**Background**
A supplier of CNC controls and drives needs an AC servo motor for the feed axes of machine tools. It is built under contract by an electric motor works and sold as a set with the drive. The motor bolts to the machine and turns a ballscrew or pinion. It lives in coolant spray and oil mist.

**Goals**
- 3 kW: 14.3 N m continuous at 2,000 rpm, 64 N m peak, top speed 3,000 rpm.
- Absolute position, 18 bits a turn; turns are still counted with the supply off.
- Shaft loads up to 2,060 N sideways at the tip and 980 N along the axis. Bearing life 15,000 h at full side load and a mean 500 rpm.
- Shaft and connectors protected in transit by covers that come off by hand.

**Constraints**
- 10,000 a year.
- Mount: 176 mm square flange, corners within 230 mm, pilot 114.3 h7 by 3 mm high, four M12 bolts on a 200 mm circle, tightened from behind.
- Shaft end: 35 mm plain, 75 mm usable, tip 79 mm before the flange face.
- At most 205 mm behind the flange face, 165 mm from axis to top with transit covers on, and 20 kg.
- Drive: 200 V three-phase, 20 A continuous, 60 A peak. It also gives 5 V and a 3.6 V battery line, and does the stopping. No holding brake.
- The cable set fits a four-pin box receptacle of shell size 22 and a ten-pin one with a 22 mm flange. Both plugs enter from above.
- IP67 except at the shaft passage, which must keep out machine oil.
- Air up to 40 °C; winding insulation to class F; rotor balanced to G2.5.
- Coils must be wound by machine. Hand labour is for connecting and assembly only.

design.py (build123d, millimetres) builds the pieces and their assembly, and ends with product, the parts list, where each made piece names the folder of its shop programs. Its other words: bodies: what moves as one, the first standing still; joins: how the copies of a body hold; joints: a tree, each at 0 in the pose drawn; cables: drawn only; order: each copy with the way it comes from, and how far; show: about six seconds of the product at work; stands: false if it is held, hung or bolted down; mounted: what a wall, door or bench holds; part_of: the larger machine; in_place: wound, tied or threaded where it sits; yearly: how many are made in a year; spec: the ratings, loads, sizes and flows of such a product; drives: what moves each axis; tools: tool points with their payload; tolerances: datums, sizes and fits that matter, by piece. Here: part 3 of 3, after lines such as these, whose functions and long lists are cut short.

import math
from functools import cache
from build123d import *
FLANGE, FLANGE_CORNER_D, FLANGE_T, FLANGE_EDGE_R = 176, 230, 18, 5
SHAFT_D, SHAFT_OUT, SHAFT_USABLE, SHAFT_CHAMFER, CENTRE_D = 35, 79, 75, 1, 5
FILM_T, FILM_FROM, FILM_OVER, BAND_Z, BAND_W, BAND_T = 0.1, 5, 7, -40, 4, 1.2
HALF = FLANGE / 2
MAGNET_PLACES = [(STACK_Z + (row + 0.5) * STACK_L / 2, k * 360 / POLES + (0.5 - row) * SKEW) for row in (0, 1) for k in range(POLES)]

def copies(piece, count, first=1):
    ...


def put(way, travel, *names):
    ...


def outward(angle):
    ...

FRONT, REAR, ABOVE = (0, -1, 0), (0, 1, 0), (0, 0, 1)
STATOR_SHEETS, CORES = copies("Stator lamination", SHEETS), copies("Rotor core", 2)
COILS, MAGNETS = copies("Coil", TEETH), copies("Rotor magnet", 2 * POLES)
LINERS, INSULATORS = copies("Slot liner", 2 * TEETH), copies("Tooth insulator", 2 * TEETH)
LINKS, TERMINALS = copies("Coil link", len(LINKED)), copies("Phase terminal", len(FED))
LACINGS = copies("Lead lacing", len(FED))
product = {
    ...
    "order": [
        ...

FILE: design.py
        {"group": "stator", "steps": [
            {"put": STATOR_SHEETS[:1]},
            *[put(REAR, 2, sheet) for sheet in STATOR_SHEETS[1:]],
            put(FRONT, 10, *INSULATORS[::2]),
            put(REAR, 90, *LINERS),
            put(REAR, 10, *INSULATORS[1::2]),
            {"put": COILS, "in_place": "wound"},  # on the opened stack, which is then rolled shut and welded
            put(REAR, 15, "Connection ring-1"),
            put(REAR, 5, *LINKS, "Star link-1", *TERMINALS),
            {"put": LACINGS, "in_place": "tied"}]},  # and all is varnished
        put(REAR, 110, "@stator"),

        {"group": "rotor", "steps": [
            {"put": ["Shaft-1"]},
            put(REAR, 120, "Balance ring-1"),
            put(outward(0), 10, "Key-1"),
            put(REAR, 120, CORES[0]),
            put(REAR, 80, CORES[1]),
            put(REAR, 40, "Balance ring-2"),
            *[put(outward(angle), 10, magnet) for magnet, (_, angle) in zip(MAGNETS, MAGNET_PLACES)],  # once all that is shrunk on has cooled
            {"put": ["Magnet sleeve-1"], "in_place": "wound"},  # the rotor is then balanced and magnetised
            put(REAR, 25, "Rear bearing inner-1", "Rear bearing outer-1"),
            {"group": "front end", "steps": [
                {"put": ["Front bracket-1"]},
                put(FRONT, 35, "Front bearing inner-1", "Front bearing outer-1"),
                put(REAR, 10, "Front O-ring-1")]},
            put(FRONT, 115, "@front end"),
            put(FRONT, 95, "Circlip-1"),
            put(FRONT, 95, "Retainer O-ring-1"),
            {"group": "retainer", "steps": [{"put": ["Retainer-1"]}, put(FRONT, 12, "Oil seal-1")]},
            put(FRONT, 95, "@retainer"),
            put(FRONT, 25, *copies("Retainer screw", 4))]},
        put(FRONT, 135, "@rotor"),
        put(FRONT, 15, *copies("Lock washer M8", 8)[::2]),
        put(FRONT, 40, *copies("Front screw", 4)),
        {"group": "rear end", "steps": [
            {"put": ["Rear bracket-1"]},
            put(FRONT, 35, "Bearing bush-1"),
            put(FRONT, 10, "Rear O-ring-1"),
            put(FRONT, 35, "Wave washer-1"),
            put(FRONT, 25, "Earth lug-1"),
            put(FRONT, 25, "Lock washer M4-1"),
            put(FRONT, 30, "Earth screw-1")]},
        put(REAR, 40, "@rear end"),  # the leads' ends are fed out through its window first, and drawn along as it closes
        put(REAR, 5, *copies("Lock washer M8", 8)[1::2]),
        put(REAR, 50, *copies("Rear screw", 4)),
        put(ABOVE, 5, "Riser gasket-1"),
        put(ABOVE, 10, "Riser-1"),
        put(ABOVE, 30, *copies("Lock washer M5", 4)),
        put(ABOVE, 45, *copies("Riser screw", 4)),
        put(ABOVE, 5, "Power gasket-1"),
        put(ABOVE, 15, "Power receptacle-1"),  # held 15 mm over the riser while the leads are soldered and sleeved
        put(ABOVE, 25, *copies("Lock washer M3", 4)),
        put(ABOVE, 35, *copies("Power screw", 4)),
        put(REAR, 20, "Coupling slider-1"),
        {"group": "encoder", "steps": [
            {"put": ["Encoder body-1"]},
            put(REAR, 20, "Encoder bearing inner-1", "Encoder bearing outer-1"),
            put(FRONT, 25, "Encoder spindle-1"),  # against a sleeve on the inner ring
            put(REAR, 20, "Encoder wave washer-1"),
            put(REAR, 20, "Encoder bearing inner-2", "Encoder bearing outer-2"),
            put(REAR, 10, "Disc hub-1"),  # to the spindle's step, which sets the preload
            put(REAR, 15, "Encoder lamp-1"),
            put(REAR, 10, "Code disc-1", "Counting magnet-1"),  # the track is centred under a microscope before the adhesive is cured
            {"group": "board", "steps": [
                {"put": ["Encoder board-1"]},
                put(FRONT, 5, "Photodiode array-1"),
                put(FRONT, 5, "Grating-1"),
                put(REAR, 5, "Signal header-1", "Signal plug-1")]},  # the plug comes on its wires, and goes in just before the cover closes
            put(REAR, 10, "@board"),  # shifted in its holes until the read chip's signals peak; once it is screwed down, the encoder is calibrated
            put(REAR, 12, *copies("Board screw", 3))]},
        put(REAR, 15, "@encoder"),
        put(REAR, 35, *copies("Encoder screw", 4)),
        put(REAR, 35, "Cover O-ring-1"),
        {"group": "cover", "steps": [
            {"put": ["Encoder cover-1"]},
            put(ABOVE, 5, "Signal gasket-1"),
            put(ABOVE, 12, "Signal receptacle-1"),
            put(ABOVE, 18, *copies("Signal screw", 4))]},
        put(REAR, 35, "@cover"),
        put(REAR, 30, *copies("Lock washer M3", 4, 5)),
        put(REAR, 45, *copies("Cover screw", 4)),
        put(ABOVE, 20, "Power cap-1", "Signal cap-1"),
        {"put": ["Shaft film-1"], "in_place": "wound"},
        {"put": ["Rubber band-1"], "in_place": "wound"},
    ],
    "show": [{"move": {"shaft": 90}, "seconds": 0.7}, {"move": {"shaft": 180}, "seconds": 0.7}, {"move": {"shaft": 1080}, "seconds": 2.6, "steady": True}, {"move": {"shaft": 0}, "seconds": 2}],
    "stands": False,
    "mounted": ["Front bracket-1"],
    "part_of": "feed axis of a CNC machine",
    "spec": {
        "size": [FLANGE, 262.5 + FILM_OVER, None], "grams": 16000, "volts": 200, "watts": 3000, "ip": 67,
        "mates": [["Front bracket-1", "PCD 200"]],
        "loads": [{"on": "Shaft-1", "newtons": 2060, "way": [0, 0, -1], "at": [0, -SHAFT_OUT, HALF]}, {"on": "Shaft-1", "newtons": 980, "way": [0, 1, 0], "at": [0, -SHAFT_OUT, HALF]},
                  {"joint": "shaft", "newton_metres": 64}],
    },
}
